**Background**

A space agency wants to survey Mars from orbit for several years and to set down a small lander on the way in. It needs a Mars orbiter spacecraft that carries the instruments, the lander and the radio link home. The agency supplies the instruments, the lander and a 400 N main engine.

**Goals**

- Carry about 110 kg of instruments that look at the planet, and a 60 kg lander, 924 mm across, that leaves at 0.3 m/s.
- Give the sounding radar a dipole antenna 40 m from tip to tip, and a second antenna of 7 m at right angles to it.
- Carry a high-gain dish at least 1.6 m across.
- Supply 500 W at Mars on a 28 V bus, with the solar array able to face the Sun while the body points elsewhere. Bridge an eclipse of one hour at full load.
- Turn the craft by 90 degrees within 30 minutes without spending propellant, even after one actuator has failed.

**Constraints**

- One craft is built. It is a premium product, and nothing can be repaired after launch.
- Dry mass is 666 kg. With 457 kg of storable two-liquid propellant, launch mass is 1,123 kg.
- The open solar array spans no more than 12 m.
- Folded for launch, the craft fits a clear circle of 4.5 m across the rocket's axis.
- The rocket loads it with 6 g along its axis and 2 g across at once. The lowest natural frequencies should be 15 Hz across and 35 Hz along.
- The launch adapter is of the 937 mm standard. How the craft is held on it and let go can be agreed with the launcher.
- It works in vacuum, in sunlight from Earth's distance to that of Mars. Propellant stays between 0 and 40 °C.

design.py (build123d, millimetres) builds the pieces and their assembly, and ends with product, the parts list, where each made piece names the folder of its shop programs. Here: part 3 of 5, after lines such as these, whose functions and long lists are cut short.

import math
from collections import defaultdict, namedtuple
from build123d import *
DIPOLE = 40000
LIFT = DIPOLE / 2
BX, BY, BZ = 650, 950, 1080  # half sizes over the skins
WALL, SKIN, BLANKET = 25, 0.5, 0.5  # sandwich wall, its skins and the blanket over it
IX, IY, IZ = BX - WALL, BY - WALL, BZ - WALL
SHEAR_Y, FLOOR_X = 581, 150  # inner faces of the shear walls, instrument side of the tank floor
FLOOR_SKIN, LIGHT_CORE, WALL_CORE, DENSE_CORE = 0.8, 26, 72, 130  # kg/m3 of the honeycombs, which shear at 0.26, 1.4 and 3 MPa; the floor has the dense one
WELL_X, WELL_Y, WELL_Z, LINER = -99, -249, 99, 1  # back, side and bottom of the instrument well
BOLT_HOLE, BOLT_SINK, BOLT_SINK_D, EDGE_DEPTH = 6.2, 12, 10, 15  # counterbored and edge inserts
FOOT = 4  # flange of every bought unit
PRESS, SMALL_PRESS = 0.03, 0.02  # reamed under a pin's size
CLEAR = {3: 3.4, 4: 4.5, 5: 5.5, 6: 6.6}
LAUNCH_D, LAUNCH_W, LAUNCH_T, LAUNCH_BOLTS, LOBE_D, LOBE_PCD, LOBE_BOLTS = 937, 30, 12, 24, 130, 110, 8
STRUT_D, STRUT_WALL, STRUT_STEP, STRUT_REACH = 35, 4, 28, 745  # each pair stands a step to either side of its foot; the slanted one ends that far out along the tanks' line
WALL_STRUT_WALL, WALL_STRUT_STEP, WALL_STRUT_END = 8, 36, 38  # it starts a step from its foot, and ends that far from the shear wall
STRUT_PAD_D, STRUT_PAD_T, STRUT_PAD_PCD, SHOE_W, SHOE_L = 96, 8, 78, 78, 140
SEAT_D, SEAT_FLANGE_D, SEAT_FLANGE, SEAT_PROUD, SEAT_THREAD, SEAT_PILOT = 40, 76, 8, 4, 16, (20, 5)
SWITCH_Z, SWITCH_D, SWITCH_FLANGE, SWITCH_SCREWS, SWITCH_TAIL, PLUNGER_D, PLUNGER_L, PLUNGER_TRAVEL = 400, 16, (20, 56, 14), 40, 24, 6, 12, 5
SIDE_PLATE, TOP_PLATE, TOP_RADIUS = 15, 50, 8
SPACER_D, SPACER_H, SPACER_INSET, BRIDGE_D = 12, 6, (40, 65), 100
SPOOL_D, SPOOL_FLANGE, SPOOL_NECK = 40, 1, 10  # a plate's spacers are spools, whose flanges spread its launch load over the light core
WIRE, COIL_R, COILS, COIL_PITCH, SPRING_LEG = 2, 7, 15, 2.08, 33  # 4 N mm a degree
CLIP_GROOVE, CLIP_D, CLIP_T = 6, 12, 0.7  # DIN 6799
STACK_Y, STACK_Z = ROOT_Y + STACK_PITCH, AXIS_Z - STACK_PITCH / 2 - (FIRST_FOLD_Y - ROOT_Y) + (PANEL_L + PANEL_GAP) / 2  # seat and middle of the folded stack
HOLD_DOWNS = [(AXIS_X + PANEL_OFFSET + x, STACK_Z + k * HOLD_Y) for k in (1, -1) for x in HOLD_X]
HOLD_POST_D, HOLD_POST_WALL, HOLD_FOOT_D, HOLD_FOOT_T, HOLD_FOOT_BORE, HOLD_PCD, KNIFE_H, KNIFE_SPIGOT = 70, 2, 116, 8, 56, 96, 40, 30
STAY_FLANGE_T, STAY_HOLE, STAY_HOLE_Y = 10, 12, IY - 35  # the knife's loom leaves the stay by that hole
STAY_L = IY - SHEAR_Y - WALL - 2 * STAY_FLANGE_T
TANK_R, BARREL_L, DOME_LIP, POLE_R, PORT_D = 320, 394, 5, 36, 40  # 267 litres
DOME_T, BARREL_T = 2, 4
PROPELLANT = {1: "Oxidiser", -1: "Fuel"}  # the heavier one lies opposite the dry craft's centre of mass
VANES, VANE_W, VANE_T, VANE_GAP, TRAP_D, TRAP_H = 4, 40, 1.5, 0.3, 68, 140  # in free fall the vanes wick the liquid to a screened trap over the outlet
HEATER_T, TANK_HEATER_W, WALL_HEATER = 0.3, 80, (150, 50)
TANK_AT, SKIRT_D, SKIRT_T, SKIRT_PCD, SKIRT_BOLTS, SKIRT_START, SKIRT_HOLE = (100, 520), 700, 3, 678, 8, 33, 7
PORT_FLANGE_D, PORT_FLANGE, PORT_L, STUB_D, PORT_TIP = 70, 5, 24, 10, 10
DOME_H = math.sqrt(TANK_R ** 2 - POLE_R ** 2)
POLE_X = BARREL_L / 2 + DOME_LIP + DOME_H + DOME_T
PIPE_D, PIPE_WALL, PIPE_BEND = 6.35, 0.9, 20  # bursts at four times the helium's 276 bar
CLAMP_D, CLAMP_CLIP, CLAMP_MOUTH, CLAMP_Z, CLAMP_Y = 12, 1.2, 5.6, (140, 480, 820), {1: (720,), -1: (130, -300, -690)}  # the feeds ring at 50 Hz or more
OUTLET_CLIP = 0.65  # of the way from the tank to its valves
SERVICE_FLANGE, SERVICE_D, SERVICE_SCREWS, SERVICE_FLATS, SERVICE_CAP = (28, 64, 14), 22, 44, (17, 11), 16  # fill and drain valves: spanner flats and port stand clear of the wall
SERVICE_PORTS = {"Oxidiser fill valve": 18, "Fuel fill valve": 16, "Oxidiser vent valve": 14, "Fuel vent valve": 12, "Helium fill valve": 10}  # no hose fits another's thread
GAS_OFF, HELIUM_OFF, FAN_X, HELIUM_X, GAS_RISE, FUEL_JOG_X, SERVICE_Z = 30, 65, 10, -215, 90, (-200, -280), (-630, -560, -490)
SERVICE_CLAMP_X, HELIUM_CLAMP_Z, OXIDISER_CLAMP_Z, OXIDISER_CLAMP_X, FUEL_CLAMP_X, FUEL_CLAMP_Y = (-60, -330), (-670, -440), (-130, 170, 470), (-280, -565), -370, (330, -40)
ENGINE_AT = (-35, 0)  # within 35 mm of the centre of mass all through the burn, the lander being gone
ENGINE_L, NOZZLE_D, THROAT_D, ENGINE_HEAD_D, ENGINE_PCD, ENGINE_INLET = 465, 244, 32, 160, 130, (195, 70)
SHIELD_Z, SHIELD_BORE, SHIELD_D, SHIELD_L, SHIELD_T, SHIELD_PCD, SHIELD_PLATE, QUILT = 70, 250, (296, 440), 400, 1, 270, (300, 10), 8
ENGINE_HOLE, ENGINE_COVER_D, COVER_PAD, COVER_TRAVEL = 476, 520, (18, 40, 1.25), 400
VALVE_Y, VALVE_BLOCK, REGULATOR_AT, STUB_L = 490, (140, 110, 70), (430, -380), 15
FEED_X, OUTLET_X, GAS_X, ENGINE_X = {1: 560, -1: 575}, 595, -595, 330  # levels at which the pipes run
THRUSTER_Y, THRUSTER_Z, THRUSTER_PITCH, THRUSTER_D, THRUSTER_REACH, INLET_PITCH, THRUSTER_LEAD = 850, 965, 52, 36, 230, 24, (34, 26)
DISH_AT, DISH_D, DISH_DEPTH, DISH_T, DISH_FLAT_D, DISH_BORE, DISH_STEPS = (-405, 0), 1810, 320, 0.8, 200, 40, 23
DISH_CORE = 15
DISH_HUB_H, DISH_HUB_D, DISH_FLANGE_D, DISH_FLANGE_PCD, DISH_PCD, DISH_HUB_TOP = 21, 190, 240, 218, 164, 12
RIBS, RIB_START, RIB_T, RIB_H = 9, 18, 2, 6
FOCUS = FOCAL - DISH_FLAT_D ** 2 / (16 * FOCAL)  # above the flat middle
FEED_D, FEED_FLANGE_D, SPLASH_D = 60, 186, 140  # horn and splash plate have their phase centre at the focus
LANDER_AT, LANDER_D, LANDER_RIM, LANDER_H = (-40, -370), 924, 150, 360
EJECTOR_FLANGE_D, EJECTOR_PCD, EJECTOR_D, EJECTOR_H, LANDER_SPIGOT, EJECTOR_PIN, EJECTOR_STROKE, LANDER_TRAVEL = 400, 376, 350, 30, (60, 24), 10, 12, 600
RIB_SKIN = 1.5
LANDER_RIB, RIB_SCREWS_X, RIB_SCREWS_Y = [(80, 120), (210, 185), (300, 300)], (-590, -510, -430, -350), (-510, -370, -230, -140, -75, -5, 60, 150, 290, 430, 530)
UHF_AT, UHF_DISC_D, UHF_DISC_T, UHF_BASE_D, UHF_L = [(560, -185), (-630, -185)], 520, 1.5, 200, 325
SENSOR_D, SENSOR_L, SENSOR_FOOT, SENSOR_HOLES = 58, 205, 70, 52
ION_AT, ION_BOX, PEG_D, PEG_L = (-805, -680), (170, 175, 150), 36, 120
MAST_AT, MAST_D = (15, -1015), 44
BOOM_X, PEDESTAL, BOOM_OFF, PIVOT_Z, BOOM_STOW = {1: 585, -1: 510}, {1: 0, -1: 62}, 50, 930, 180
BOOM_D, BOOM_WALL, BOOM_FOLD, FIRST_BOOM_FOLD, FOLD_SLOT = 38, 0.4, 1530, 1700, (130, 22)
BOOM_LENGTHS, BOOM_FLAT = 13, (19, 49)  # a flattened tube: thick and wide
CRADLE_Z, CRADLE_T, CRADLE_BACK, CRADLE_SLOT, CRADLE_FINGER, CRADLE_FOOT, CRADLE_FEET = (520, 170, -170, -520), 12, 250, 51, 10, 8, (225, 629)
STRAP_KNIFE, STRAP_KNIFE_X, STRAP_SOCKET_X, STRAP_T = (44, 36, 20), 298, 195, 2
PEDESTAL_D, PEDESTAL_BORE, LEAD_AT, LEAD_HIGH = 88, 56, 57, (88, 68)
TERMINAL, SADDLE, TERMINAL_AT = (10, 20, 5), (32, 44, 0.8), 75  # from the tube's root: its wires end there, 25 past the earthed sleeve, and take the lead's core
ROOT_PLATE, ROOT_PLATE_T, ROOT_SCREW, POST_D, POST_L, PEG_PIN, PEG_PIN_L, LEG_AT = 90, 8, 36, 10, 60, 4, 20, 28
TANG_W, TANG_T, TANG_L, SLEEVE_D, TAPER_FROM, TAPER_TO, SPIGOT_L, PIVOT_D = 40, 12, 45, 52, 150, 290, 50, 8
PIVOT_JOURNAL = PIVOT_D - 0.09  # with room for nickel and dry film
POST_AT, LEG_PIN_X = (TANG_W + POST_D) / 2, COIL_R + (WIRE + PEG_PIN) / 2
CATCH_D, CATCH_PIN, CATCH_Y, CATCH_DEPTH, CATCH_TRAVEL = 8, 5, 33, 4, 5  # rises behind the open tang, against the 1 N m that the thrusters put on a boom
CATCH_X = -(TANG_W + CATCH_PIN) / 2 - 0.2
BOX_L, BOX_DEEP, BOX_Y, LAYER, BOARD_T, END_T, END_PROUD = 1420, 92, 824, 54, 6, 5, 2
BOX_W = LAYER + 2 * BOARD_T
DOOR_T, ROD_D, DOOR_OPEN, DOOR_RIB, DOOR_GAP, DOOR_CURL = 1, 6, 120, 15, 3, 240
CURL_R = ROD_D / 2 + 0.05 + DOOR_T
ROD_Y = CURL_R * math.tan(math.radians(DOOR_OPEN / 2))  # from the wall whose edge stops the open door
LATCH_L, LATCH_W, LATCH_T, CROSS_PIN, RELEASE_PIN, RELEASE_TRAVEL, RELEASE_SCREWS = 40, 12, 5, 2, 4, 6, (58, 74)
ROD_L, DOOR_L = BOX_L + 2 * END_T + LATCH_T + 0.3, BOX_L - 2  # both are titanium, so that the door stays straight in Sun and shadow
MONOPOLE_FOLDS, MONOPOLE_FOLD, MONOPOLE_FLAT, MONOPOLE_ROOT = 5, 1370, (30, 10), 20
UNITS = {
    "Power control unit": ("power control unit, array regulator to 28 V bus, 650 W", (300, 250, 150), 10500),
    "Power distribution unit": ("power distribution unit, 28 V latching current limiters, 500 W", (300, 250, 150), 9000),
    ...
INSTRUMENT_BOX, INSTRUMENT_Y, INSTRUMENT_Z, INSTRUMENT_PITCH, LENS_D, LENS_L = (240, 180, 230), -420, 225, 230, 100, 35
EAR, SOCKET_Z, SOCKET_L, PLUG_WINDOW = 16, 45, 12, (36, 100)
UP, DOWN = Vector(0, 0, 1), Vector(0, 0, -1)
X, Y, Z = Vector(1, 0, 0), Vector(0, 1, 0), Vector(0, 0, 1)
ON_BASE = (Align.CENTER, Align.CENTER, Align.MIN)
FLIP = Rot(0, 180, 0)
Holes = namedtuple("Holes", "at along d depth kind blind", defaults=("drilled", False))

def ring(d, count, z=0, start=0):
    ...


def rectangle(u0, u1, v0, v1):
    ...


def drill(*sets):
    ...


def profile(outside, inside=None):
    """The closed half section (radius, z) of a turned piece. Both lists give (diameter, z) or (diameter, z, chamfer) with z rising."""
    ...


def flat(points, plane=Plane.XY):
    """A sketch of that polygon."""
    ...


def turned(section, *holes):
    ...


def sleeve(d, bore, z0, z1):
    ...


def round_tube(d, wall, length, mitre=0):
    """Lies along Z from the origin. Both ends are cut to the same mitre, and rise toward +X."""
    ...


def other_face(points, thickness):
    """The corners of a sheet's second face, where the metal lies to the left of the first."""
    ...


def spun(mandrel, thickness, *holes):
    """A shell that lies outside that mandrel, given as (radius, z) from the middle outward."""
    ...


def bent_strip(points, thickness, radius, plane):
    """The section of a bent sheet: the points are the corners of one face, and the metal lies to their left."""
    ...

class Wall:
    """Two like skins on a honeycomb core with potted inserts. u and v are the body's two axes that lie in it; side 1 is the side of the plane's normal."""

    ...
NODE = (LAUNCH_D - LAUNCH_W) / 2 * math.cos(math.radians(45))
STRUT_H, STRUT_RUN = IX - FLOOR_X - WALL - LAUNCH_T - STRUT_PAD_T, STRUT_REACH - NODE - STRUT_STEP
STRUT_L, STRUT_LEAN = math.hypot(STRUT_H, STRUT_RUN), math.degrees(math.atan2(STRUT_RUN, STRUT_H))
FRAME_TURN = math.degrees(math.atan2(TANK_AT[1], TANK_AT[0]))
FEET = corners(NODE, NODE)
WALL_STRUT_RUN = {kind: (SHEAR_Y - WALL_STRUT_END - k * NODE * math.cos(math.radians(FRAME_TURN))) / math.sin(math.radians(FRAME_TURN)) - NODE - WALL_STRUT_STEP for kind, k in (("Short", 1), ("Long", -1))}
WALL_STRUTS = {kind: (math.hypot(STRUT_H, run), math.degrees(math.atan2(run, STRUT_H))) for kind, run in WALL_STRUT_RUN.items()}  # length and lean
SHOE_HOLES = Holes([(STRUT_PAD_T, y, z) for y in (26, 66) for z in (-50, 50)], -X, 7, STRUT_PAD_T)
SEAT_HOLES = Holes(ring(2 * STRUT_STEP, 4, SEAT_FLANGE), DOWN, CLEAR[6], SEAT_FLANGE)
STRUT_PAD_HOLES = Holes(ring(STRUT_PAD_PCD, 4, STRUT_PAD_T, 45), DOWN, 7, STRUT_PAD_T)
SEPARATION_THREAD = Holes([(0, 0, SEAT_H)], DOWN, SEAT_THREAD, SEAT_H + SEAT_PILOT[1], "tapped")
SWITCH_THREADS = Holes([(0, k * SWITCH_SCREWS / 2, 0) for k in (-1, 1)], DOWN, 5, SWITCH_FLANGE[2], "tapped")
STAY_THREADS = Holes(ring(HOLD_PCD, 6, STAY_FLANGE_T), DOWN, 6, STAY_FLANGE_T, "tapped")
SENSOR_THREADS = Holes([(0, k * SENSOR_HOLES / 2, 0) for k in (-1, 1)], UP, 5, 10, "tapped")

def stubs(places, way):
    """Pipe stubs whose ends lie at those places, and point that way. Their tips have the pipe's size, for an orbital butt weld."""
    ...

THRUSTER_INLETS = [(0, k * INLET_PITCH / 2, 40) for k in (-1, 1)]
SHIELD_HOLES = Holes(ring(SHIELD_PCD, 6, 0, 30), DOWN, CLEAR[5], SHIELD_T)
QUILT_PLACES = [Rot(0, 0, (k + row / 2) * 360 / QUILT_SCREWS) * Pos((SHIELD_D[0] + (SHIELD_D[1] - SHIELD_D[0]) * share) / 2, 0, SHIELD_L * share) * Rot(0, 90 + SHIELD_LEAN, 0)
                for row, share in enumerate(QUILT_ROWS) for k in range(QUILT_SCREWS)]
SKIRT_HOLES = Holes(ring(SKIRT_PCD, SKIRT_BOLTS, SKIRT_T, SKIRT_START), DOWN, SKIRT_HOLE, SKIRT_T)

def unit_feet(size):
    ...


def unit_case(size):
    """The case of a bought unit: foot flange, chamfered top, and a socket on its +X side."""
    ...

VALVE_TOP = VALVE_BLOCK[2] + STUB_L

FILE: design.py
VALVE_PORTS = {"tank": (20, 44, VALVE_TOP), "engine": (-20, 44, VALVE_TOP), "fill": (0, -42, VALVE_TOP), **{(near, up): (up * 45, near * -15, VALVE_TOP) for near in (-1, 1) for up in (-1, 1)}}
REGULATOR_PORTS = [(x, y, VALVE_TOP) for y in (-30, 30) for x in (-45, 0, 45)]  # to the fuel, to the oxidiser, from the helium tank; then the service line of each


def make_valve_block(ports):
    with BuildPart() as block:
        add(unit_case(VALVE_BLOCK))
        stubs(list(ports), UP)
    return block.part


SERVICE_THREADS = Holes([(0, k * SERVICE_SCREWS / 2, 0) for k in (-1, 1)], DOWN, 5, SERVICE_FLANGE[2], "tapped")
SERVICE_INLET = (0, 0, -SERVICE_FLANGE[2] - STUB_L)
FILL_PIPE_L = IX + SERVICE_INLET[2] - FLOOR_X - WALL - VALVE_TOP


def make_service_valve(name):
    """Its origin lies on the wall's inner face. Its body is the pilot in the wall, and the cap is screwed on its port."""
    (across, high), cap = SERVICE_FLATS, SERVICE_PORTS[name] + 4
    with BuildPart() as valve:
        with BuildSketch():
            SlotOverall(SERVICE_FLANGE[1], SERVICE_FLANGE[0], rotation=90)
        extrude(amount=-SERVICE_FLANGE[2])
        Cylinder(SERVICE_D / 2, WALL + high, align=ON_BASE)
        with Locations((0, 0, WALL + 1)), GridLocations(across + SERVICE_D, 1, 2, 1):
            Box(SERVICE_D, SERVICE_D, high, align=ON_BASE, mode=Mode.SUBTRACT)
        add(turned(profile([(SERVICE_PORTS[name] - 2, WALL + high), (SERVICE_PORTS[name] - 2, WALL + high + 2), (cap, WALL + high + 2), (cap, WALL + high + SERVICE_CAP, 1.5)])))
        stubs([SERVICE_INLET], DOWN)
        drill(SERVICE_THREADS)
    return valve.part


def make_fill_pipe():
    return round_tube(PIPE_D, PIPE_WALL, FILL_PIPE_L)


CLAMP_THREAD = Holes([(0, 0, 0)], UP, 5, 14, "tapped", True)
CLAMP_HEIGHTS = sorted({GAS_OFF, HELIUM_OFF, *(IX - x for x in (*FEED_X.values(), OUTLET_X))})


def make_pipe_clamp(height):
    """A stand-off with a clip at that height, for a pipe along X."""
    with BuildPart() as clamp:
        Cylinder(CLAMP_D / 2, height - PIPE_D, align=ON_BASE)
        with BuildSketch(Plane.YZ):
            with Locations((0, height)):
                Circle(PIPE_D / 2 + CLAMP_CLIP)
                Rectangle(4, PIPE_D, align=(Align.CENTER, Align.MAX))
                Circle(PIPE_D / 2, mode=Mode.SUBTRACT)
                Rectangle(CLAMP_MOUTH, PIPE_D, align=(Align.CENTER, Align.MIN), mode=Mode.SUBTRACT)
        extrude(amount=4, both=True)
        drill(CLAMP_THREAD)
    return clamp.part


def make_pipe(name):
    corners_ = PIPES[name]
    with BuildPart() as pipe:
        with BuildLine() as path:
            FilletPolyline(*corners_, radius=PIPE_BEND)
        with BuildSketch(Plane(corners_[0], z_dir=corners_[1] - corners_[0])):
            Circle(PIPE_D / 2)
            Circle(PIPE_D / 2 - PIPE_WALL, mode=Mode.SUBTRACT)
        sweep(path=path.line)
    return pipe.part


# ---------------------------------------------------------------- Dish, antennas, sensors, lander
def dish_height(r):
    """The reflecting face, a paraboloid, above its flat middle."""
    return DISH_DEPTH * (r * r - DISH_FLAT_D ** 2 / 4) / (DISH_D ** 2 / 4 - DISH_FLAT_D ** 2 / 4)


DISH_MANDREL = [(DISH_BORE / 2, 0), *((r, dish_height(r)) for r in (DISH_FLAT_D / 2 + (DISH_D - DISH_FLAT_D) / 2 * k / DISH_STEPS for k in range(DISH_STEPS + 1)))]
DISH_HOLES = Holes(ring(DISH_PCD, 6), DOWN, CLEAR[5], DISH_T)


def make_dish():
    return spun(DISH_MANDREL, DISH_T, DISH_HOLES)


def make_dish_core():
    front = [(r, z + DISH_CORE + DISH_T) for r, z in other_face(DISH_MANDREL[::-1], DISH_T)]
    return turned(DISH_MANDREL + front, Holes(ring(DISH_PCD, 6, DISH_CORE), DOWN, CLEAR[6], DISH_CORE))


def make_dish_rib():
    inner, outer = (other_face(DISH_MANDREL[::-1], DISH_T + 0.1 + h)[:-2] for h in (0, RIB_H))
    with BuildPart() as rib:
        extrude(flat(inner + outer[::-1]), RIB_T, dir=UP)
    return rib.part


DISH_HUB = profile([(DISH_FLANGE_D, 0), (DISH_FLANGE_D, FOOT, 0.5), (DISH_HUB_D, FOOT), (DISH_HUB_D, DISH_HUB_H, 1)],
                   [(DISH_HUB_D - 8, 0), (DISH_HUB_D - 8, DISH_HUB_H - DISH_HUB_TOP), (DISH_BORE, DISH_HUB_H - DISH_HUB_TOP), (DISH_BORE, DISH_HUB_H)])
DISH_HUB_HOLES = [Holes(ring(DISH_FLANGE_PCD, 6, FOOT, 30), DOWN, CLEAR[5], FOOT), Holes(ring(DISH_PCD, 6, DISH_HUB_H), DOWN, 5, DISH_HUB_TOP, "tapped")]


def make_dish_hub():
    return turned(DISH_HUB, *DISH_HUB_HOLES)


def make_feed():
    return turned(profile([(FEED_FLANGE_D, 0), (FEED_FLANGE_D, FOOT), (FEED_D, FOOT), (FEED_D, FOCUS - 70), (FEED_D + 16, FOCUS - 40), (FEED_D + 16, FOCUS - 20), (SPLASH_D - 30, FOCUS + 8),
                           (SPLASH_D, FOCUS + 8), (SPLASH_D, FOCUS + 12)]), Holes(ring(DISH_PCD, 6, FOOT), DOWN, CLEAR[5], FOOT))


EJECTOR_HOLES = Holes(ring(EJECTOR_PCD, 8, FOOT, 22.5), DOWN, CLEAR[5], FOOT)
EJECTOR_PIN_AT = Pos(LANDER_SPIGOT[0] / 2 - EJECTOR_STROKE + 1, 0, EJECTOR_H - LANDER_SPIGOT[1] / 2) * Rot(0, 90, 0)  # its tip; it is drawn back along its Z
EJECTOR_PIN_L, EJECTOR_PISTON, EJECTOR_PLUGS = 34, (16, 6), [(k * 50, 70, 0) for k in (-1, 1)]  # power and data; firing lines


def ejector_pin_section(play=0, stroke=0):
    d, long = EJECTOR_PISTON
    return profile([(EJECTOR_PIN + play, 0, 1), (EJECTOR_PIN + play, EJECTOR_PIN_L), (d + play, EJECTOR_PIN_L), (d + play, EJECTOR_PIN_L + long + stroke)])

def make_ejector():
    """Its spring and the pin's two initiators lie inside."""
    bore = LANDER_SPIGOT[0] + 0.1
    with BuildPart() as ejector:
        add(turned(profile([(EJECTOR_FLANGE_D, 0), (EJECTOR_FLANGE_D, FOOT), (EJECTOR_D, FOOT), (EJECTOR_D, EJECTOR_H, 1)], [(0, 0), (0, FOOT), (bore, FOOT), (bore, EJECTOR_H, 1)]), EJECTOR_HOLES))
        add(EJECTOR_PIN_AT * turned(ejector_pin_section(0.1, EJECTOR_STROKE)), mode=Mode.SUBTRACT)
    return ejector.part


def make_ejector_pin():
    return turned(ejector_pin_section())


def make_lander():
    """A blunt cone of 120 degrees with a round nose."""
    nose, (d, length) = [(LANDER_D / 3 * k / 5, LANDER_H - 36 * (k / 5) ** 2) for k in range(5, 0, -1)], LANDER_SPIGOT
    with BuildPart() as lander:
        add(turned(profile([(d, EJECTOR_H - length, 1), (d, EJECTOR_H), (EJECTOR_FLANGE_D, EJECTOR_H), (LANDER_D, LANDER_RIM - 20), (LANDER_D, LANDER_RIM), *nose], [(0, EJECTOR_H - length), (0, LANDER_H)])))
        with Locations(EJECTOR_PIN_AT * Pos(0, 0, -1)):
            Cylinder(EJECTOR_PIN / 2 + 0.05, EJECTOR_STROKE + 1, align=ON_BASE, mode=Mode.SUBTRACT)
    return lander.part


UHF_HOLES = Holes(ring(UHF_BASE_D + 20, 4, 0, 45), UP, CLEAR[5], FOOT)


def make_uhf_disc():
    return turned(profile([(UHF_DISC_D, 0), (UHF_DISC_D, UHF_DISC_T)], [(20, 0), (20, UHF_DISC_T)]), UHF_HOLES)


def make_uhf_antenna():
    return turned(profile([(UHF_BASE_D + 40, 0), (UHF_BASE_D + 40, FOOT), (UHF_BASE_D, FOOT), (UHF_BASE_D, 40), (50, 130), (40, UHF_L - 60), (56, UHF_L - 10), (30, UHF_L)]), UHF_HOLES)


def make_sensor():
    """A star camera or Sun sensor in its baffle."""
    with BuildPart() as sensor:
        Box(SENSOR_FOOT, SENSOR_FOOT, 40, align=ON_BASE)
        chamfer(sensor.edges().filter_by(Axis.Z), 6)
        revolve(flat(profile([(SENSOR_D, 40), (SENSOR_D, SENSOR_L, 2)], [(0, 40), (0, SENSOR_L - 60), (SENSOR_D - 22, SENSOR_L - 60), (SENSOR_D - 8, SENSOR_L)]), Plane.XZ), Axis.Z)
        drill(SENSOR_THREADS)
    return sensor.part


def make_instrument():
    with BuildPart() as instrument:
        add(unit_case(INSTRUMENT_BOX))
        with Locations((0, 0, INSTRUMENT_BOX[2])):
            Cylinder(LENS_D / 2, LENS_L, align=ON_BASE)
        drill(Holes([(0, 0, INSTRUMENT_BOX[2] + LENS_L)], DOWN, LENS_D - 14, LENS_L - 5))
    return instrument.part


def make_ion_analyser():
    w, h, tall = ION_BOX
    with BuildPart() as box:
        Box(w, h, tall, align=ON_BASE)
        chamfer(box.edges().filter_by(Axis.X).group_by(Axis.Z)[-1] + box.edges().filter_by(Axis.Y).group_by(Axis.Z)[-1], 22)
        Box(w, h + 2 * EAR, FOOT, align=ON_BASE)
        drill(Holes(unit_feet(ION_BOX), DOWN, CLEAR[5], FOOT))
    return box.part


def make_ion_inlet():
    return turned(profile([(PEG_D, 0), (PEG_D, PEG_L, 4)]))


MAST_FEET = [(k * 34, 0, FOOT) for k in (-1, 1)]
MAST_RUNS = [((0, 0), (0, 150), MAST_D), ((0, 135), (-38, 160), 22), ((-35, 150), (-30, 250), 22), ((0, 240), (-85, 455), MAST_D - 2)]  # (down, out) from and to, diameter


def make_mast_antenna():
    with BuildPart() as mast:
        with BuildSketch():
            SlotOverall(88, MAST_D + 6)
        extrude(amount=FOOT)
        for start, end, d in MAST_RUNS:
            a, b = Vector(0, *start), Vector(0, *end)
            with Locations(Plane(a, z_dir=b - a)):
                Cylinder(d / 2, (b - a).length, align=ON_BASE)
        drill(Holes(MAST_FEET, DOWN, CLEAR[5], FOOT))
    return mast.part


CUP_FEET = ring(120, 3, FOOT)


def make_cup_antenna():
    return turned(profile([(140, 0), (140, FOOT), (96, FOOT), (96, 70), (50, 100)]), Holes(CUP_FEET, DOWN, CLEAR[5], FOOT))


# ---------------------------------------------------------------- Radar booms
ROOT_PLATE_HOLES = [Holes(ring(2 * ROOT_SCREW, 4, ROOT_PLATE_T), DOWN, CLEAR[5], ROOT_PLATE_T), Holes([(abs(k) * POST_AT, k * POST_AT, ROOT_PLATE_T) for k in (-1, 0, 1)], DOWN, POST_D - PRESS, ROOT_PLATE_T, "reamed"),
                    Holes([(LEG_PIN_X, -LEG_AT, ROOT_PLATE_T)], DOWN, PEG_PIN - SMALL_PRESS, ROOT_PLATE_T, "reamed"), Holes([(CATCH_X, CATCH_Y, ROOT_PLATE_T)], DOWN, CATCH_D - PRESS, ROOT_PLATE_T, "reamed")]
TANG_Z = (BOOM_OFF - TANG_T / 2, BOOM_OFF + TANG_T / 2)
PIVOT_CLIP_Z = TANG_Z[1] + 0.2
ROOT_PIVOT = profile([(POST_D, 0, 0.5), (POST_D, ROOT_PLATE_T), (2 * COIL_R - WIRE - 1, ROOT_PLATE_T), (2 * COIL_R - WIRE - 1, TANG_Z[0]), (PIVOT_JOURNAL, TANG_Z[0]), (PIVOT_JOURNAL, PIVOT_CLIP_Z),
                      (CLIP_GROOVE, PIVOT_CLIP_Z), (CLIP_GROOVE, PIVOT_CLIP_Z + CLIP_T + 0.05), (PIVOT_JOURNAL, PIVOT_CLIP_Z + CLIP_T + 0.05), (PIVOT_JOURNAL, PIVOT_CLIP_Z + 3, 0.5)])
SPIGOT_D = BOOM_D - 2 * BOOM_WALL - 0.2
ROOT_SLEEVE = profile([(SLEEVE_D, -TANG_W / 2 - 1), (SLEEVE_D, TAPER_FROM), (BOOM_D + 1, TAPER_TO), (SPIGOT_D, TAPER_TO), (SPIGOT_D, TAPER_TO + SPIGOT_L, 1)])
SLEEVE_HOLES = [Holes([(0, TANG_T / 2, 0)], -Y, PIVOT_D, TANG_T, "reamed"), Holes([(k * LEG_PIN_X, TANG_T / 2, LEG_AT) for k in (-1, 1)], -Y, PEG_PIN - SMALL_PRESS, TANG_T, "reamed")]
BOOM_L = DIPOLE / 2 - PIVOT_Z - TAPER_TO


def make_root_plate():
    """The lower boom's is the same plate, turned over."""
    with BuildPart() as plate:
        with BuildSketch():
            RectangleRounded(ROOT_PLATE, ROOT_PLATE, 10)
        extrude(amount=ROOT_PLATE_T)
        drill(*ROOT_PLATE_HOLES)
    return plate.part


PEDESTAL_H = PEDESTAL[-1]
ROOT_PEDESTAL = profile([(PEDESTAL_D, z, 0.5) for z in (0, PEDESTAL_H)], [(PEDESTAL_BORE, z, 0.5) for z in (0, PEDESTAL_H)])
PEDESTAL_HOLES = Holes(ring(2 * ROOT_SCREW, 4, PEDESTAL_H), DOWN, CLEAR[5], PEDESTAL_H)


def make_root_pedestal():
    return turned(ROOT_PEDESTAL, PEDESTAL_HOLES)


def make_root_pivot():
    return turned(ROOT_PIVOT)


CATCH_TOP, CATCH_HEAD = TANG_Z[0] - 2, (TANG_Z[0] - 16, TANG_Z[0] - 12)


def make_catch_body():
    floor = CATCH_HEAD[0] - CATCH_TRAVEL
    return turned(profile([(CATCH_D, 0, 0.5), (CATCH_D, CATCH_TOP)], [(0, 0), (0, floor), (CATCH_PIN + 1.1, floor), (CATCH_PIN + 1.1, CATCH_HEAD[1]), (CATCH_PIN + 0.1, CATCH_HEAD[1]), (CATCH_PIN + 0.1, CATCH_TOP)]))


def make_catch_pin():
    """Its bevel faces -X. The body is pressed in with that side turned toward the coming tang."""
    top, r = TANG_Z[0] + CATCH_DEPTH, CATCH_PIN / 2
    with BuildPart() as pin:
        add(turned(profile([(CATCH_PIN + 1, CATCH_HEAD[0]), (CATCH_PIN + 1, CATCH_HEAD[1]), (CATCH_PIN, CATCH_HEAD[1]), (CATCH_PIN, top)])))
        extrude(flat([(-r - 1, top), (-r - 1, top - CATCH_PIN - 0.5), (r - 0.5, top)], Plane.XZ), CATCH_PIN, both=True, mode=Mode.SUBTRACT)
    return pin.part


def make_root_sleeve():
    """Lies along Z, and swings about Y."""
    with BuildPart() as root:
        revolve(flat(ROOT_SLEEVE, Plane.XZ), Axis.Z)
        with Locations((0, 0, TANG_L)):
            Box(2 * SLEEVE_D, 2 * SLEEVE_D, 2 * TANG_L, align=(Align.CENTER, Align.CENTER, Align.MAX), mode=Mode.SUBTRACT)
        with BuildSketch(Plane.XZ):
            Circle(TANG_W / 2)
            Rectangle(TANG_W, TANG_L, align=(Align.CENTER, Align.MIN))
        extrude(amount=TANG_T / 2, both=True)
        drill(*SLEEVE_HOLES)
    return root.part


def make_boom():
    """At each fold two slots leave a pair of tapes, which are hinge, spring and lock. They bend about Y, as the root does."""
    with BuildPart() as boom:
        add(sleeve(BOOM_D, BOOM_D - 2 * BOOM_WALL, 0, BOOM_L))
        with BuildSketch(Plane.XZ):
            with Locations(*[(0, z) for z in range(FIRST_BOOM_FOLD - TAPER_TO, int(BOOM_L), BOOM_FOLD)]):
                SlotOverall(*FOLD_SLOT, rotation=90)
        extrude(amount=BOOM_D, both=True, mode=Mode.SUBTRACT)
        drill(Holes([(0, -BOOM_D / 2, TERMINAL_AT)], Y, 3, 2))  # for its wires
    return boom.part


def make_terminal():
    """A saddle with a solder cup, in the tube's coordinates."""
    wide, long, high = TERMINAL
    with BuildPart() as terminal:
        with BuildSketch(Plane.XY.offset(TERMINAL_AT)):
            Rectangle(wide, BOOM_D / 2 + high, align=(Align.CENTER, Align.MAX))
            Circle(BOOM_D / 2 + 0.03, mode=Mode.SUBTRACT)
        extrude(amount=long / 2, both=True)
        with BuildSketch(Plane.XY.offset(TERMINAL_AT)):
            Circle(BOOM_D / 2 + SADDLE[2])
            Circle(BOOM_D / 2 + 0.03, mode=Mode.SUBTRACT)
            Rectangle(SADDLE[0], BOOM_D, align=(Align.CENTER, Align.MAX), mode=Mode.INTERSECT)
        extrude(amount=SADDLE[1] / 2, both=True)
    return terminal.part


# The comb has the body's x, and its Y rises from the far wall. It bridges the radiator on two feet.
SEATS = {up: (BOOM_X[up] - (BOOM_LENGTHS - 0.5) * BOOM_FLAT[0], PEDESTAL[up] + BOOM_OFF, BOOM_X[up] + BOOM_D / 2) for up in (1, -1)}  # seat, middle and mouth of each slot
CRADLE_SOLES = [(CRADLE_FEET[0] - 10, CRADLE_BACK), (CRADLE_FEET[1] - 16, CRADLE_FEET[1] + 10)]
CRADLE_HOLES = Holes([(x, CRADLE_FOOT, CRADLE_T / 2) for x in CRADLE_FEET], -Y, CLEAR[5], CRADLE_FOOT)
STRAP_KNIFE_AT = Pos(STRAP_KNIFE_X, BOOM_OFF, CRADLE_T)
STRAP_KNIFE_HOLES = Holes([(0, k * (STRAP_KNIFE[1] + 10) / 2, FOOT) for k in (-1, 1)], DOWN, CLEAR[4], FOOT)
CRADLE_THREADS = Holes([(STRAP_KNIFE_X, BOOM_OFF + y, CRADLE_T) for _, y, _ in STRAP_KNIFE_HOLES.at], DOWN, 4, CRADLE_T, "tapped")


def make_cradle():
    (seat, level, mouth), (top_seat, top_level, top_mouth), (back, front), half = SEATS[1], SEATS[-1], CRADLE_FEET, CRADLE_SLOT / 2
    ((heel, _), (arch, toe)), clear, top = CRADLE_SOLES, SIDE_PLATE + 1, top_level + half + CRADLE_FINGER
    with BuildPart() as cradle:
        extrude(flat([(heel, 0), (CRADLE_BACK, 0), (CRADLE_BACK, clear), (arch, clear), (arch, 0), (toe, 0), (toe, CRADLE_FOOT), (front - 7, CRADLE_FOOT), (front - 7, level - half),
                      (seat, level - half), (seat, level + half), (mouth, level + half), (mouth, top_level - half), (top_seat, top_level - half), (top_seat, top_level + half), (top_mouth, top_level + half),
                      (top_mouth, top), (CRADLE_BACK, top), (back + 10, clear), (back + 10, CRADLE_FOOT), (heel, CRADLE_FOOT)]), CRADLE_T, dir=UP)
        drill(CRADLE_HOLES, CRADLE_THREADS)
    return cradle.part


def make_strap_knife():
    with BuildPart() as knife:
        Box(*STRAP_KNIFE, align=ON_BASE)
        chamfer(knife.edges().group_by(Axis.Z)[-1], 2)
        Box(STRAP_KNIFE[0], STRAP_KNIFE[1] + 20, FOOT, align=ON_BASE)
        drill(STRAP_KNIFE_HOLES)
    return knife.part


# The box has its origin on the door's face, at the middle of its -Y side.
ROD_AT = (-CURL_R, BOARD_T + ROD_Y)
END_RODS = Holes([(*ROD_AT, END_T)], DOWN, ROD_D + 0.1, END_T, "reamed")
END_THREADS = Holes([(ROD_AT[0] - back, ROD_AT[1], END_T) for back in RELEASE_SCREWS], DOWN, 4, END_T, "tapped")
MONOPOLE_ROOT_Z = (MONOPOLE_FOLD + MONOPOLE_FLAT[1]) / 2


def make_box_wall():
    with BuildPart() as board:
        Box(BOX_DEEP - BOARD_T, BOARD_T, BOX_L, align=(Align.MAX, Align.MIN, Align.CENTER))
    return board.part


def make_box_back():
    with BuildPart() as board:
        Box(BOARD_T, BOX_W, BOX_L, align=(Align.MIN, Align.MIN, Align.CENTER))
        drill(Holes([(0, BOX_W / 2, MONOPOLE_ROOT_Z)], X, 6, BOARD_T))
    return board.part


def make_box_end():
    with BuildPart() as end:
        extrude(flat(rectangle(-BOX_DEEP, END_PROUD, 0.4, BOX_W - 0.4)), END_T)
        drill(END_RODS, END_THREADS)
    return end.part


def make_door():
    """Its origin lies on the rod. One edge is curled round the rod, the other folded in as a rib."""
    reach = LAYER - ROD_Y - DOOR_GAP
    with BuildPart() as door:
        with BuildSketch():
            add(bent_strip([(CURL_R, 0), (CURL_R, reach), (CURL_R - DOOR_RIB, reach)], DOOR_T, DOOR_T, Plane.XY))
            with BuildLine():
                curls = [CenterArc((0, 0), r, 0, -DOOR_CURL) for r in (CURL_R, CURL_R - DOOR_T)]
                for end in (0, 1):
                    Line(curls[0] @ end, curls[1] @ end)
            make_face()
        extrude(amount=DOOR_L / 2, both=True)
    return door.part


ROD_HOLE = Holes([(0, ROD_D / 2, ROD_L - LATCH_T / 2)], -Y, CROSS_PIN - SMALL_PRESS, ROD_D, "reamed")


def make_door_rod():
    return turned(profile([(ROD_D, 0), (ROD_D, ROD_L)]), ROD_HOLE)


LATCH_HOLES = [Holes([(0, 0, LATCH_T)], DOWN, ROD_D - PRESS, LATCH_T, "reamed"), Holes([(-LATCH_L, 0, LATCH_T)], DOWN, RELEASE_PIN + 0.2, LATCH_T),
               Holes([(0, LATCH_W / 2, LATCH_T / 2)], -Y, CROSS_PIN - SMALL_PRESS, LATCH_W, "reamed")]


def make_latch_arm():
    with BuildPart() as arm:
        with BuildSketch():
            SlotCenterPoint((-LATCH_L / 2, 0), (0, 0), LATCH_W)
        extrude(amount=LATCH_T)
        drill(*LATCH_HOLES)
    return arm.part


RELEASE_JAW, RELEASE_FOOT = LATCH_T + 2, 6


def make_release_block():
    """Its origin lies on the end plate under the pin. The cheek beside the pin is the shut door's stop."""
    back = LATCH_L - RELEASE_SCREWS[1] - 6
    with BuildPart() as block:
        extrude(flat(rectangle(back, 8, -12, 12)), RELEASE_FOOT)
        extrude(flat(rectangle(-10, 8, -12, 12)), 34)
        extrude(flat(rectangle(-8, 8, -LATCH_W / 2, 12)), RELEASE_JAW, mode=Mode.SUBTRACT)
        with Locations(*[(-1, k * 6, 34) for k in (-1, 1)]):
            Cylinder(4.5, 14, align=ON_BASE)  # the two initiators
        add(turned(profile([(RELEASE_PIN + 0.1, RELEASE_JAW), (RELEASE_PIN + 0.1, 16), (10.1, 16), (10.1, 20 + RELEASE_TRAVEL)])), mode=Mode.SUBTRACT)
        drill(Holes([(LATCH_L - x, 0, RELEASE_FOOT) for x in RELEASE_SCREWS], DOWN, CLEAR[4], RELEASE_FOOT))
    return block.part


def make_release_pin():
    return turned(profile([(RELEASE_PIN, 1.5, 0.5), (RELEASE_PIN, 16), (10, 16), (10, 20)]))


def make_monopole():
    """The third boom, flattened and folded. Its root points at the door, so that it straightens out of the box; its folds spring apart, and the last presses on the door."""
    wide, thick = MONOPOLE_FLAT
    step = (BOX_DEEP - BOARD_T - MONOPOLE_ROOT - DOOR_T - thick) / (MONOPOLE_FOLDS - 1)
    zigzag = [(MONOPOLE_ROOT + k * step, MONOPOLE_FOLD / 2 * (-1) ** (k + end)) for k in range(MONOPOLE_FOLDS) for end in (0, 1)]
    with BuildPart() as stack:
        extrude(bent_strip([(0, MONOPOLE_FOLD / 2), *((x + thick * (k % 4 > 1), z) for k, (x, z) in enumerate(zigzag))], thick, 1.5, Plane.XZ), wide / 2, both=True)
    return stack.part


# ---------------------------------------------------------------- Fitting
PLACES, BODIES, PIPES = defaultdict(list), defaultdict(list, bus=[]), {}
JOINS, JOINTS, STOPS, COUPLES, FOLLOWERS, SPRINGS, DRIVES, CABLES, LIQUID_LINES, SOCKETS = [], [], [], [], [], [], [], [], [], {}
HERE = Location()


def listed(vector):
    return [round(c, 4) + 0 for c in vector]


def heading(place, way=UP):
    return (place * Pos(way)).position - place.position


def screw_name(d, length):
    return f"Screw M{d}x{length}, thread lock"


def copies(name, piece):
    return [place * piece for place in PLACES[name]]


def join(how, first, *others):
    JOINS.extend([first, other, how] for other in others)


class Bench:
    """One sub-assembly: where its copies lie, which body carries them, and the order in which they go together."""

    def __init__(self, name, frame=HERE, body="bus"):
        self.name, self.frame, self.body, self.steps = name, frame, body, []

    def point(self, place):
        return listed((self.frame * place).position + UP * LIFT)

    def axis(self, place, way=UP):
        return listed(heading(self.frame * place, way))

    def copy(self, piece, place=HERE, body=None):
        PLACES[piece].append(Pos(0, 0, LIFT) * self.frame * place)
        BODIES[body or self.body].append(f"{piece}-{len(PLACES[piece])}")
        return BODIES[body or self.body][-1]

    def step(self, names, way, travel, then=None):
        """then is a second move on the way out."""
        route = {"path": [listed(Vector(way) * travel), listed(then)]} if then else {"from": way, "travel": travel}
        self.steps.append({"put": names, **(route if any("put" in s for s in self.steps) else {})})

    def put(self, piece, *places, way=UP, travel=40, body=None, **words):
        """Fits copies that come from that way, in their own coordinates."""
        places = places or [HERE]
        names = [self.copy(piece, place, body) for place in places]
        self.step(names, self.axis(places[0], way), travel, **words)
        return names if len(names) > 1 else names[0]

    def unit(self, fixed, moving, body, place=HERE, way=UP, travel=40):
        """Fits both parts of a bought unit."""
        names = [self.copy(fixed, place), self.copy(moving, place, body)]
        self.step(names, self.axis(place, way), travel)
        return names

    def screws(self, d, length, heads, along=DOWN, place=HERE, body=None, travel=None, then=None):
        return self.put(screw_name(d, length), *[place * Plane(at, z_dir=-Vector(along)).location for at in heads], travel=travel or length + 2, body=body, then=then)

    def take(self, other, way=UP, travel=60):
        self.steps.append({"group": other.name, "steps": other.steps})
        self.step([f"@{other.name}"], other.axis(HERE, way), travel)

    def joint(self, name, kind, on, place, way, **words):
        JOINTS.append({"name": name, "type": kind, "on": on, "moves": name, "at": self.point(place), "axis": self.axis(place, way), **words})

    def spring(self, copy, place, fixed, start, moving, end):
        SPRINGS.append({"copy": copy, "from": [fixed, self.point(place * Pos(start))], "to": [moving, self.point(place * Pos(end))]})


def stop(joint, at, first, second):
    STOPS.append({"joint": joint, "at": at, "between": [first, second]})


def shifted(points, by):
    return [Vector(p) + by for p in points]


# ---------------------------------------------------------------- Body
def with_well(u, v, u0, u1, floor):
    """A rectangle whose +v edge is notched from u0 to u1."""
    return [(-u, -v), (u, -v), (u, v), (u1, v), (u1, floor), (u0, floor), (u0, v), (-u, v)]


def deck_outline(x, y):
    return [(-v, u) for u, v in with_well(y, x, -SHEAR_Y, WELL_Y, -WELL_X)]


def rib_outline():
    arch = [(depth - IX, k * off - TANK_AT[0]) for k in (-1, 1) for off, depth in LANDER_RIB[::k]]
    return [(-IX, -SHEAR_Y), (arch[0][0], -SHEAR_Y), *arch, (arch[0][0], SHEAR_Y), (-IX, SHEAR_Y)]


FLOOR = Wall("Tank floor", Plane.YZ, FLOOR_X, rectangle(-SHEAR_Y, SHEAR_Y, -IZ, IZ), skin=FLOOR_SKIN, density=DENSE_CORE)
RIB = Wall("Lander rib", Plane.XY, LANDER_AT[1] - WALL / 2, rib_outline(), skin=RIB_SKIN)
SHEAR = {side: Wall(name, Plane.XZ, at, rectangle(-IX, IX, -IZ, IZ)) for side, name, at in ((-1, "Near shear wall", SHEAR_Y), (1, "Far shear wall", -SHEAR_Y - WALL))}
TOP = Wall("Top deck", Plane.XY, IZ, deck_outline(IX, IY), 1, deck_outline(BX, BY))
BOTTOM = Wall("Dish deck", Plane.XY, -BZ, rectangle(-IX, IX, -IY, IY), -1, rectangle(-BX, BX, -BY, BY))
THRUST = Wall("Thruster wall", Plane.YZ, IX, rectangle(-IY, IY, -BZ, BZ), 1, rectangle(-BY, BY, -BZ, BZ))
NADIR = Wall("Instrument wall", Plane.YZ, -BX, with_well(IY, BZ, -SHEAR_Y, WELL_Y, WELL_Z), -1, with_well(BY, BZ, -SHEAR_Y, WELL_Y, WELL_Z))
SIDE = {side: Wall(name, Plane.XZ, at, rectangle(-BX, BX, -BZ, BZ), -side) for side, name, at in ((-1, "Near wall", IY), (1, "Far wall", -BY))}
OUTER_WALLS = [TOP, BOTTOM, THRUST, NADIR, *SIDE.values()]
WALLS = [FLOOR, RIB, *SHEAR.values(), *OUTER_WALLS]
SHEAR_MIDDLE, DECK_MIDDLE, END_MIDDLE, FLOOR_MIDDLE = SHEAR_Y + WALL / 2, IZ + WALL / 2, IX + WALL / 2, FLOOR_X + WALL / 2
SIDE_NAME = {-1: "near", 1: "far"}
BUS = Bench("bus")


def sandwich(wall):
    bench, at = Bench(wall.name.lower()), wall.plane.location
    under, wall.core, over = bench.put(f"{wall.name} skin", at), bench.put(f"{wall.name} core", at), bench.put(f"{wall.name} skin", at * Pos(0, 0, WALL - wall.skin))
    wall.skins, wall.steps = {-1: under, 1: over}, bench.steps
    join("glue", wall.core, under, over)
    return bench


def screw_down(bench, wall, place, feet, d=5, along=DOWN, length=None, **way_in):
    wall.inserts[d] += [wall.local((place * Pos(at)).position) for at in feet]
    bench.screws(d, length or {5: 16, 6: 20}[d], feet, along, place, **way_in)


def bolt_through(bench, wall, side, points):
    """Bolts whose heads lie sunk in that side of the wall."""
    places = [wall.face(u, v, side) for u, v in points]
    wall.bolts += [(wall.local(place.position), DOWN * side) for place in places]
    bench.put(screw_name(5, 25), *[place * Pos(0, 0, -BOLT_SINK) for place in places], travel=40)
    return places


def bolt_to(wall, side, other, points):
    for place in bolt_through(BUS, wall, side, points):
        edge, deeper = (other.local((place * Pos(0, 0, -depth)).position) for depth in (WALL, WALL + 1))
        other.edge_inserts.append((edge, deeper - edge))


def under(wall, place, holes):
    return [tuple(wall.local((place * Pos(at)).position))[:2] for at in holes.at]


def put_spacers(wall, points, piece="Thermal spacer", d=SPACER_D):
    """They stand on the outer skin or on an insert's collar, through holes in the blanket."""
    names = BUS.put(piece, *[wall.face(*at, wall.out) for at in points])
    wall.bare += [Pos(at) * Circle(d / 2 + 1) for at in points]
    return names if len(points) > 1 else [names]


def bond_spacers(wall, points, piece="Radiator spacer", d=SPOOL_D):
    names = put_spacers(wall, points, piece, d)
    join("glue", wall.skins[wall.out], *names)
    return names


def fit_unit(bench, wall, side, piece, u, v, turn=0, size=None):
    size, place = size or UNITS[piece][1], wall.face(u, v, side, turn)
    name = bench.put(piece, place)
    screw_down(bench, wall, place, unit_feet(size))
    SOCKETS[name] = place * Pos(size[0] / 2 + SOCKET_L, 0, SOCKET_Z)
    if side == wall.out:
        wall.leave_bare(place, Rectangle(size[0] + 2, size[1] + 2 * EAR + 2))
    return name, place


def fit_tank(side):
    """Gives its gas port and its outlet."""
    place = FLOOR.face(side * TANK_AT[0], side * TANK_AT[1], -1)
    tank, middle, ports = Bench(f"{SIDE_NAME[side]} tank", place), Pos(0, 0, FLOOR_X), []
    barrel = tank.put("Tank barrel", middle * Pos(0, 0, -BARREL_L / 2))
    join("weld", barrel, tank.put("Tank skirt", travel=BARREL_L))
    for k in range(VANES):
        join("weld", barrel, tank.put("Tank vane", middle * Rot(0, 0, k * 360 / VANES) * Rot(90, 0, 0) * Pos(0, 0, -VANE_T / 2), way=Y, travel=2 * POLE_X))
    for name, end in (("gas", middle), ("outlet", middle * FLIP)):
        head, pole = Bench(f"{tank.name} {name} end", place * end), Pos(0, 0, POLE_X - DOME_T) * FLIP
        dome, port = head.put("Tank dome", pole), head.put("Tank port", Pos(0, 0, POLE_X))
        join("weld", dome, barrel, port)
        if name == "outlet":
            join("weld", dome, head.put("Propellant trap", pole))
        tank.take(head, travel=DOME_H + 20)
        ports.append((port, head.frame * Pos(0, 0, POLE_X + PORT_L)))
    join("glue", barrel, tank.put("Tank heater", middle * Pos(0, 0, -TANK_HEATER_W), travel=POLE_X))
    FLOOR.hole(side * TANK_AT[0], side * TANK_AT[1], 2 * (TANK_R + BARREL_T) + 3)
    BUS.take(tank, travel=POLE_X)
    screw_down(BUS, FLOOR, place, SKIRT_HOLES.at, 6)
    return ports


def at_level(x, point):
    return Vector(x, point.Y, point.Z)


def fit_pipe(name, start, end, level, frame=HERE):
    """A short pipe from one stub to another, over that level in x."""
    course = PIPES.setdefault(name, [start[1].position, at_level(level, start[1].position), at_level(level, end[1].position), end[1].position])
    pipe = BUS.put(name, frame, way=X, travel=60)
    join("weld", pipe, start[0], end[0])
    LIQUID_LINES.append([(frame * Pos(at)).position for at in course])
    return pipe


def fit_clamp(bench, wall, side, at, along):
    """A stand-off on that side of a wall, for a pipe that runs along through that point."""
    u, v, _ = wall.local(at)
    foot = wall.face(u, v, side)
    clamp = bench.put(f"Pipe clamp {round((at - foot.position).length)}", Plane(foot.position, x_dir=along, z_dir=heading(foot)).location)
    bolt_through(bench, wall, -side, [(u, v)])
    return clamp


def lay_pipe(bench, wall, side, name, course, clips, *ends):
    """A long pipe is snapped into its stand-offs while their wall lies on the bench. Its ends are welded once the wall is in place."""
    PIPES[name] = course
    clamps = [fit_clamp(bench, wall, side, *clip) for clip in clips]
    pipe = bench.put(name, way=heading(wall.face(0, 0, side)), travel=150)
    join("snap", pipe, *clamps)
    join("weld", pipe, *ends)
    return pipe

def fit_service_valve(bench, wall, name, pipe, at):
    """Gives the places of the screws that hold it once its wall is on."""
    place = Plane((wall.out * IX, at.Y, at.Z), x_dir=Y, z_dir=X * wall.out).location
    join("weld", pipe, bench.put(name, place))
    wall.hole(at.Y, at.Z, SERVICE_D + 2)
    wall.leave_bare(place, Circle(SERVICE_D / 2 + 2))
    return under(wall, place, SERVICE_THREADS)


def fit_thrust_frame():
    """Gives its place, and its shoes with their sides and places."""
    frame = Bench("thrust frame", THRUST.face(0, 0, -1, 180 - FRAME_TURN))
    base, pads, shoes = frame.put("Launch ring"), [], []
    # The struts are TIG welded right through their walls with 4643 filler, which hardens with the frame as it is aged again to T6. The welder's bevels and the beads are left off
    for side, half in ((1, HERE), (-1, Rot(0, 0, 180))):
        for y in (-NODE, NODE):
            for piece, start, end, lean in (("Upright strut", NODE - STRUT_STEP, NODE - STRUT_STEP, 0), ("Slanted strut", NODE + STRUT_STEP, STRUT_REACH, STRUT_LEAN)):
                pads.append(half * Pos(end, y, LAUNCH_T + STRUT_H + STRUT_PAD_T) * FLIP)
                strut, pad = frame.put(piece, half * Pos(start, y, LAUNCH_T) * Rot(0, lean, 0)), frame.put("Strut pad", pads[-1], way=DOWN)
                join("weld", strut, base, pad)
                join("glue", pad, FLOOR.skins[1])
        for (kind, run), x in zip(WALL_STRUT_RUN.items(), (NODE, -NODE)):
            start = half * Pos(x, NODE + WALL_STRUT_STEP, LAUNCH_T) * Rot(0, 0, 90)
            place = Plane((FLOOR_X + WALL, side * SHEAR_Y, (frame.frame * start * Pos(run, 0, 0)).position.Z), x_dir=X, z_dir=Z * -side).location
            strut = frame.put(f"{kind} wall strut", start * Rot(0, WALL_STRUTS[kind][1], 0))
            shoes.append((frame.put("Strut shoe", frame.frame.inverse() * place, way=-X), side, place))
            join("weld", strut, base, shoes[-1][0])
            join("glue", shoes[-1][0], FLOOR.skins[1])
    for at in FEET:
        foot = Pos(at) * FLIP
        frame.put("Separation foot", foot)
        frame.screws(6, 20, SEAT_HOLES.at, place=foot)
        THRUST.hole(*under(THRUST, frame.frame * foot, SEPARATION_THREAD)[0], SEAT_FLANGE_D + 2)
        THRUST.leave_bare(frame.frame * foot, Circle(SEAT_D / 2 + 1))
    BUS.take(frame, DOWN, STRUT_H + 40)
    for pad in pads:
        from_the_side = {"travel": 250, "then": heading(frame.frame, X * math.copysign(IZ, pad.position.X))} if abs(pad.position.X) < NODE else {}
        screw_down(BUS, FLOOR, frame.frame * pad, STRUT_PAD_HOLES.at, 6, **from_the_side)
    for _, _, place in shoes:
        screw_down(BUS, FLOOR, place, SHOE_HOLES.at, 6, SHOE_HOLES.along)
    return frame.frame, shoes


def fit_switch(bench, up):
    name, place = f"{'upper' if up > 0 else 'lower'} separation switch", Plane((IX, 0, up * SWITCH_Z), x_dir=Z, z_dir=X).location
    body, plunger = bench.unit("Separation switch", "Switch plunger", name, place, DOWN)
    THRUST.hole(0, up * SWITCH_Z, SWITCH_D + 0.5)
    THRUST.leave_bare(place, Circle(SWITCH_D / 2 + 1))
    bolt_through(bench, THRUST, 1, under(THRUST, place, SWITCH_THREADS))
    bench.joint(name, "slide", "bus", place, DOWN, range=[0, PLUNGER_TRAVEL], holds_by=[body, plunger])  # its own spring holds it out
    for at in (0, PLUNGER_TRAVEL):
        stop(name, at, plunger, body)


def fit_thruster_wall(valves, outlets, screws):
    """It brings the feeds with it, and its two spare clips snap on the tanks' outlet pipes as it goes home. The valve blocks are welded from the open sides."""
    bench, feeds = sandwich(THRUST), defaultdict(list)
    for up in (1, -1):
        fit_switch(bench, up)
    for side in (-1, 1):
        valve, valve_at = valves[side]
        for near in (1, -1):
            for up in (1, -1):
                start, level = (valve_at * Pos(VALVE_PORTS[near, up * side])).position, FEED_X[side]
                end = Vector(BX + THRUSTER_INLETS[0][2], side * near * THRUSTER_Y, up * (THRUSTER_Z - side * INLET_PITCH / 2))
                LIQUID_LINES.append([start, at_level(level, start), Vector(level, start.Y, end.Z), at_level(level, end), end])
                clips = [(Vector(level, start.Y, up * z), Z) for z in CLAMP_Z] + [(Vector(level, side * y, end.Z), Y) for y in CLAMP_Y[near]]
                feeds[side * near, up].append(lay_pipe(bench, THRUST, -1, f"{PROPELLANT[side]} feed {'upper' if up > 0 else 'lower'} {SIDE_NAME[side * near]}", LIQUID_LINES[-1], clips, valve))
    for pipe, (_, start, end, _) in outlets:
        join("snap", pipe, fit_clamp(bench, THRUST, -1, start + (end - start) * OUTLET_CLIP, end - start))
    THRUST.hole(*ENGINE_AT, ENGINE_HOLE)
    THRUST.bare.append(Pos(*ENGINE_AT) * Circle(ENGINE_HOLE / 2))
    BUS.take(bench, X, STRUT_H + 40)
    bolt_through(BUS, THRUST, 1, screws)
    return feeds


def fit_heat_shield(engine_at):
    shield = Bench("heat shield", engine_at * Pos(0, 0, SHIELD_Z + SHIELD_T))
    shield.put("Heat shield")
    shield.put("Shield quilt", way=DOWN, travel=SHIELD_L)
    for place in QUILT_PLACES:
        shield.put("End washer", place * Pos(0, 0, SHIELD_T + QUILT))
        shield.put("Quilt screw", place * Pos(0, 0, SHIELD_T + QUILT + 1))
        shield.put("Quilt nut", place * Pos(0, 0, -0.05) * FLIP, travel=20, then=shield.axis(HERE, UP * SHIELD_L))
    BUS.take(shield, travel=ENGINE_L)
    BUS.screws(5, 10, SHIELD_HOLES.at, place=shield.frame)


def fit_stays(bench, side):
    """Their outlets face the middle of the stack."""
    wall = SHEAR[side]
    for x, z in HOLD_DOWNS:
        place = wall.face(x, z, -side, 180 * (z > STACK_Z))
        stay = Bench(f"stay {len(PLACES['Stay']) + 1}", place)
        join("weld", stay.put("Stay", Pos(0, 0, STAY_FLANGE_T)), stay.put("Stay flange", way=DOWN), stay.put("Stay flange", Pos(0, 0, 2 * STAY_FLANGE_T + STAY_L) * FLIP, way=DOWN))
        bench.take(stay)
        wall.spools += [Vector(at) for at in under(wall, place, STAY_THREADS)]
        bench.screws(6, WALL + STAY_FLANGE_T, ring(HOLD_PCD, 6, -WALL), UP, place)


def lay_gas_lines(bench, regulator, ports, helium, tank):
    """On the far shear wall. Gives the places of the service valves' screws."""
    wall, low, high, screws = SHEAR[1], SHEAR_Y - GAS_OFF, SHEAR_Y - HELIUM_OFF, []
    for use, port, z in zip(("Helium fill", "Oxidiser vent", "Fuel vent"), ports[:2:-1], SERVICE_Z[::-1]):
        course = [port, at_level(FAN_X, port), Vector(FAN_X, low, z), Vector(-IX - SERVICE_INLET[2], low, z)]
        pipe = lay_pipe(bench, wall, 1, f"{use} pipe", course, [(Vector(x, low, z), X) for x in SERVICE_CLAMP_X], regulator)
        screws += fit_service_valve(bench, NADIR, f"{use} valve", pipe, course[-1])
    start, end = helium[1].position, ports[2]
    lay_pipe(bench, wall, 1, "Helium pipe", [start, at_level(HELIUM_X, start), Vector(HELIUM_X, high, start.Z), Vector(HELIUM_X, high, end.Z), at_level(FAN_X, end), end],
             [(Vector(HELIUM_X, high, z), Z) for z in HELIUM_CLAMP_Z], helium[0], regulator)
    start, end = ports[1], tank[1].position
    lay_pipe(bench, wall, 1, "Oxidiser gas pipe", [start, at_level(FAN_X, start), Vector(FAN_X, low, start.Z + GAS_RISE), Vector(FAN_X, low, end.Z), Vector(GAS_X, low, end.Z), at_level(GAS_X, end), end],
             [(Vector(FAN_X, low, z), Z) for z in OXIDISER_CLAMP_Z] + [(Vector(x, low, end.Z), X) for x in OXIDISER_CLAMP_X], regulator, tank[0])
    return screws


def fit_rib(regulator, start, tank):
    """It brings the fuel's gas line with it."""
    bench, end, z = sandwich(RIB), tank[1].position, LANDER_AT[1] - WALL / 2 - GAS_OFF
    course = [start, at_level(FUEL_JOG_X[0], start), Vector(FUEL_JOG_X[1], start.Y, z), Vector(GAS_X, start.Y, z), Vector(GAS_X, end.Y, z), at_level(GAS_X, end), end]
    lay_pipe(bench, RIB, -1, "Fuel gas pipe", course, [(Vector(FUEL_CLAMP_X, start.Y, z), X), *((Vector(GAS_X, y, z), Y) for y in FUEL_CLAMP_Y)], regulator, tank[0])
    BUS.take(bench, -X, IX + FLOOR_X)
    for side, wall in SHEAR.items():
        bolt_to(wall, -side, RIB, [(x, LANDER_AT[1]) for x in RIB_SCREWS_X])
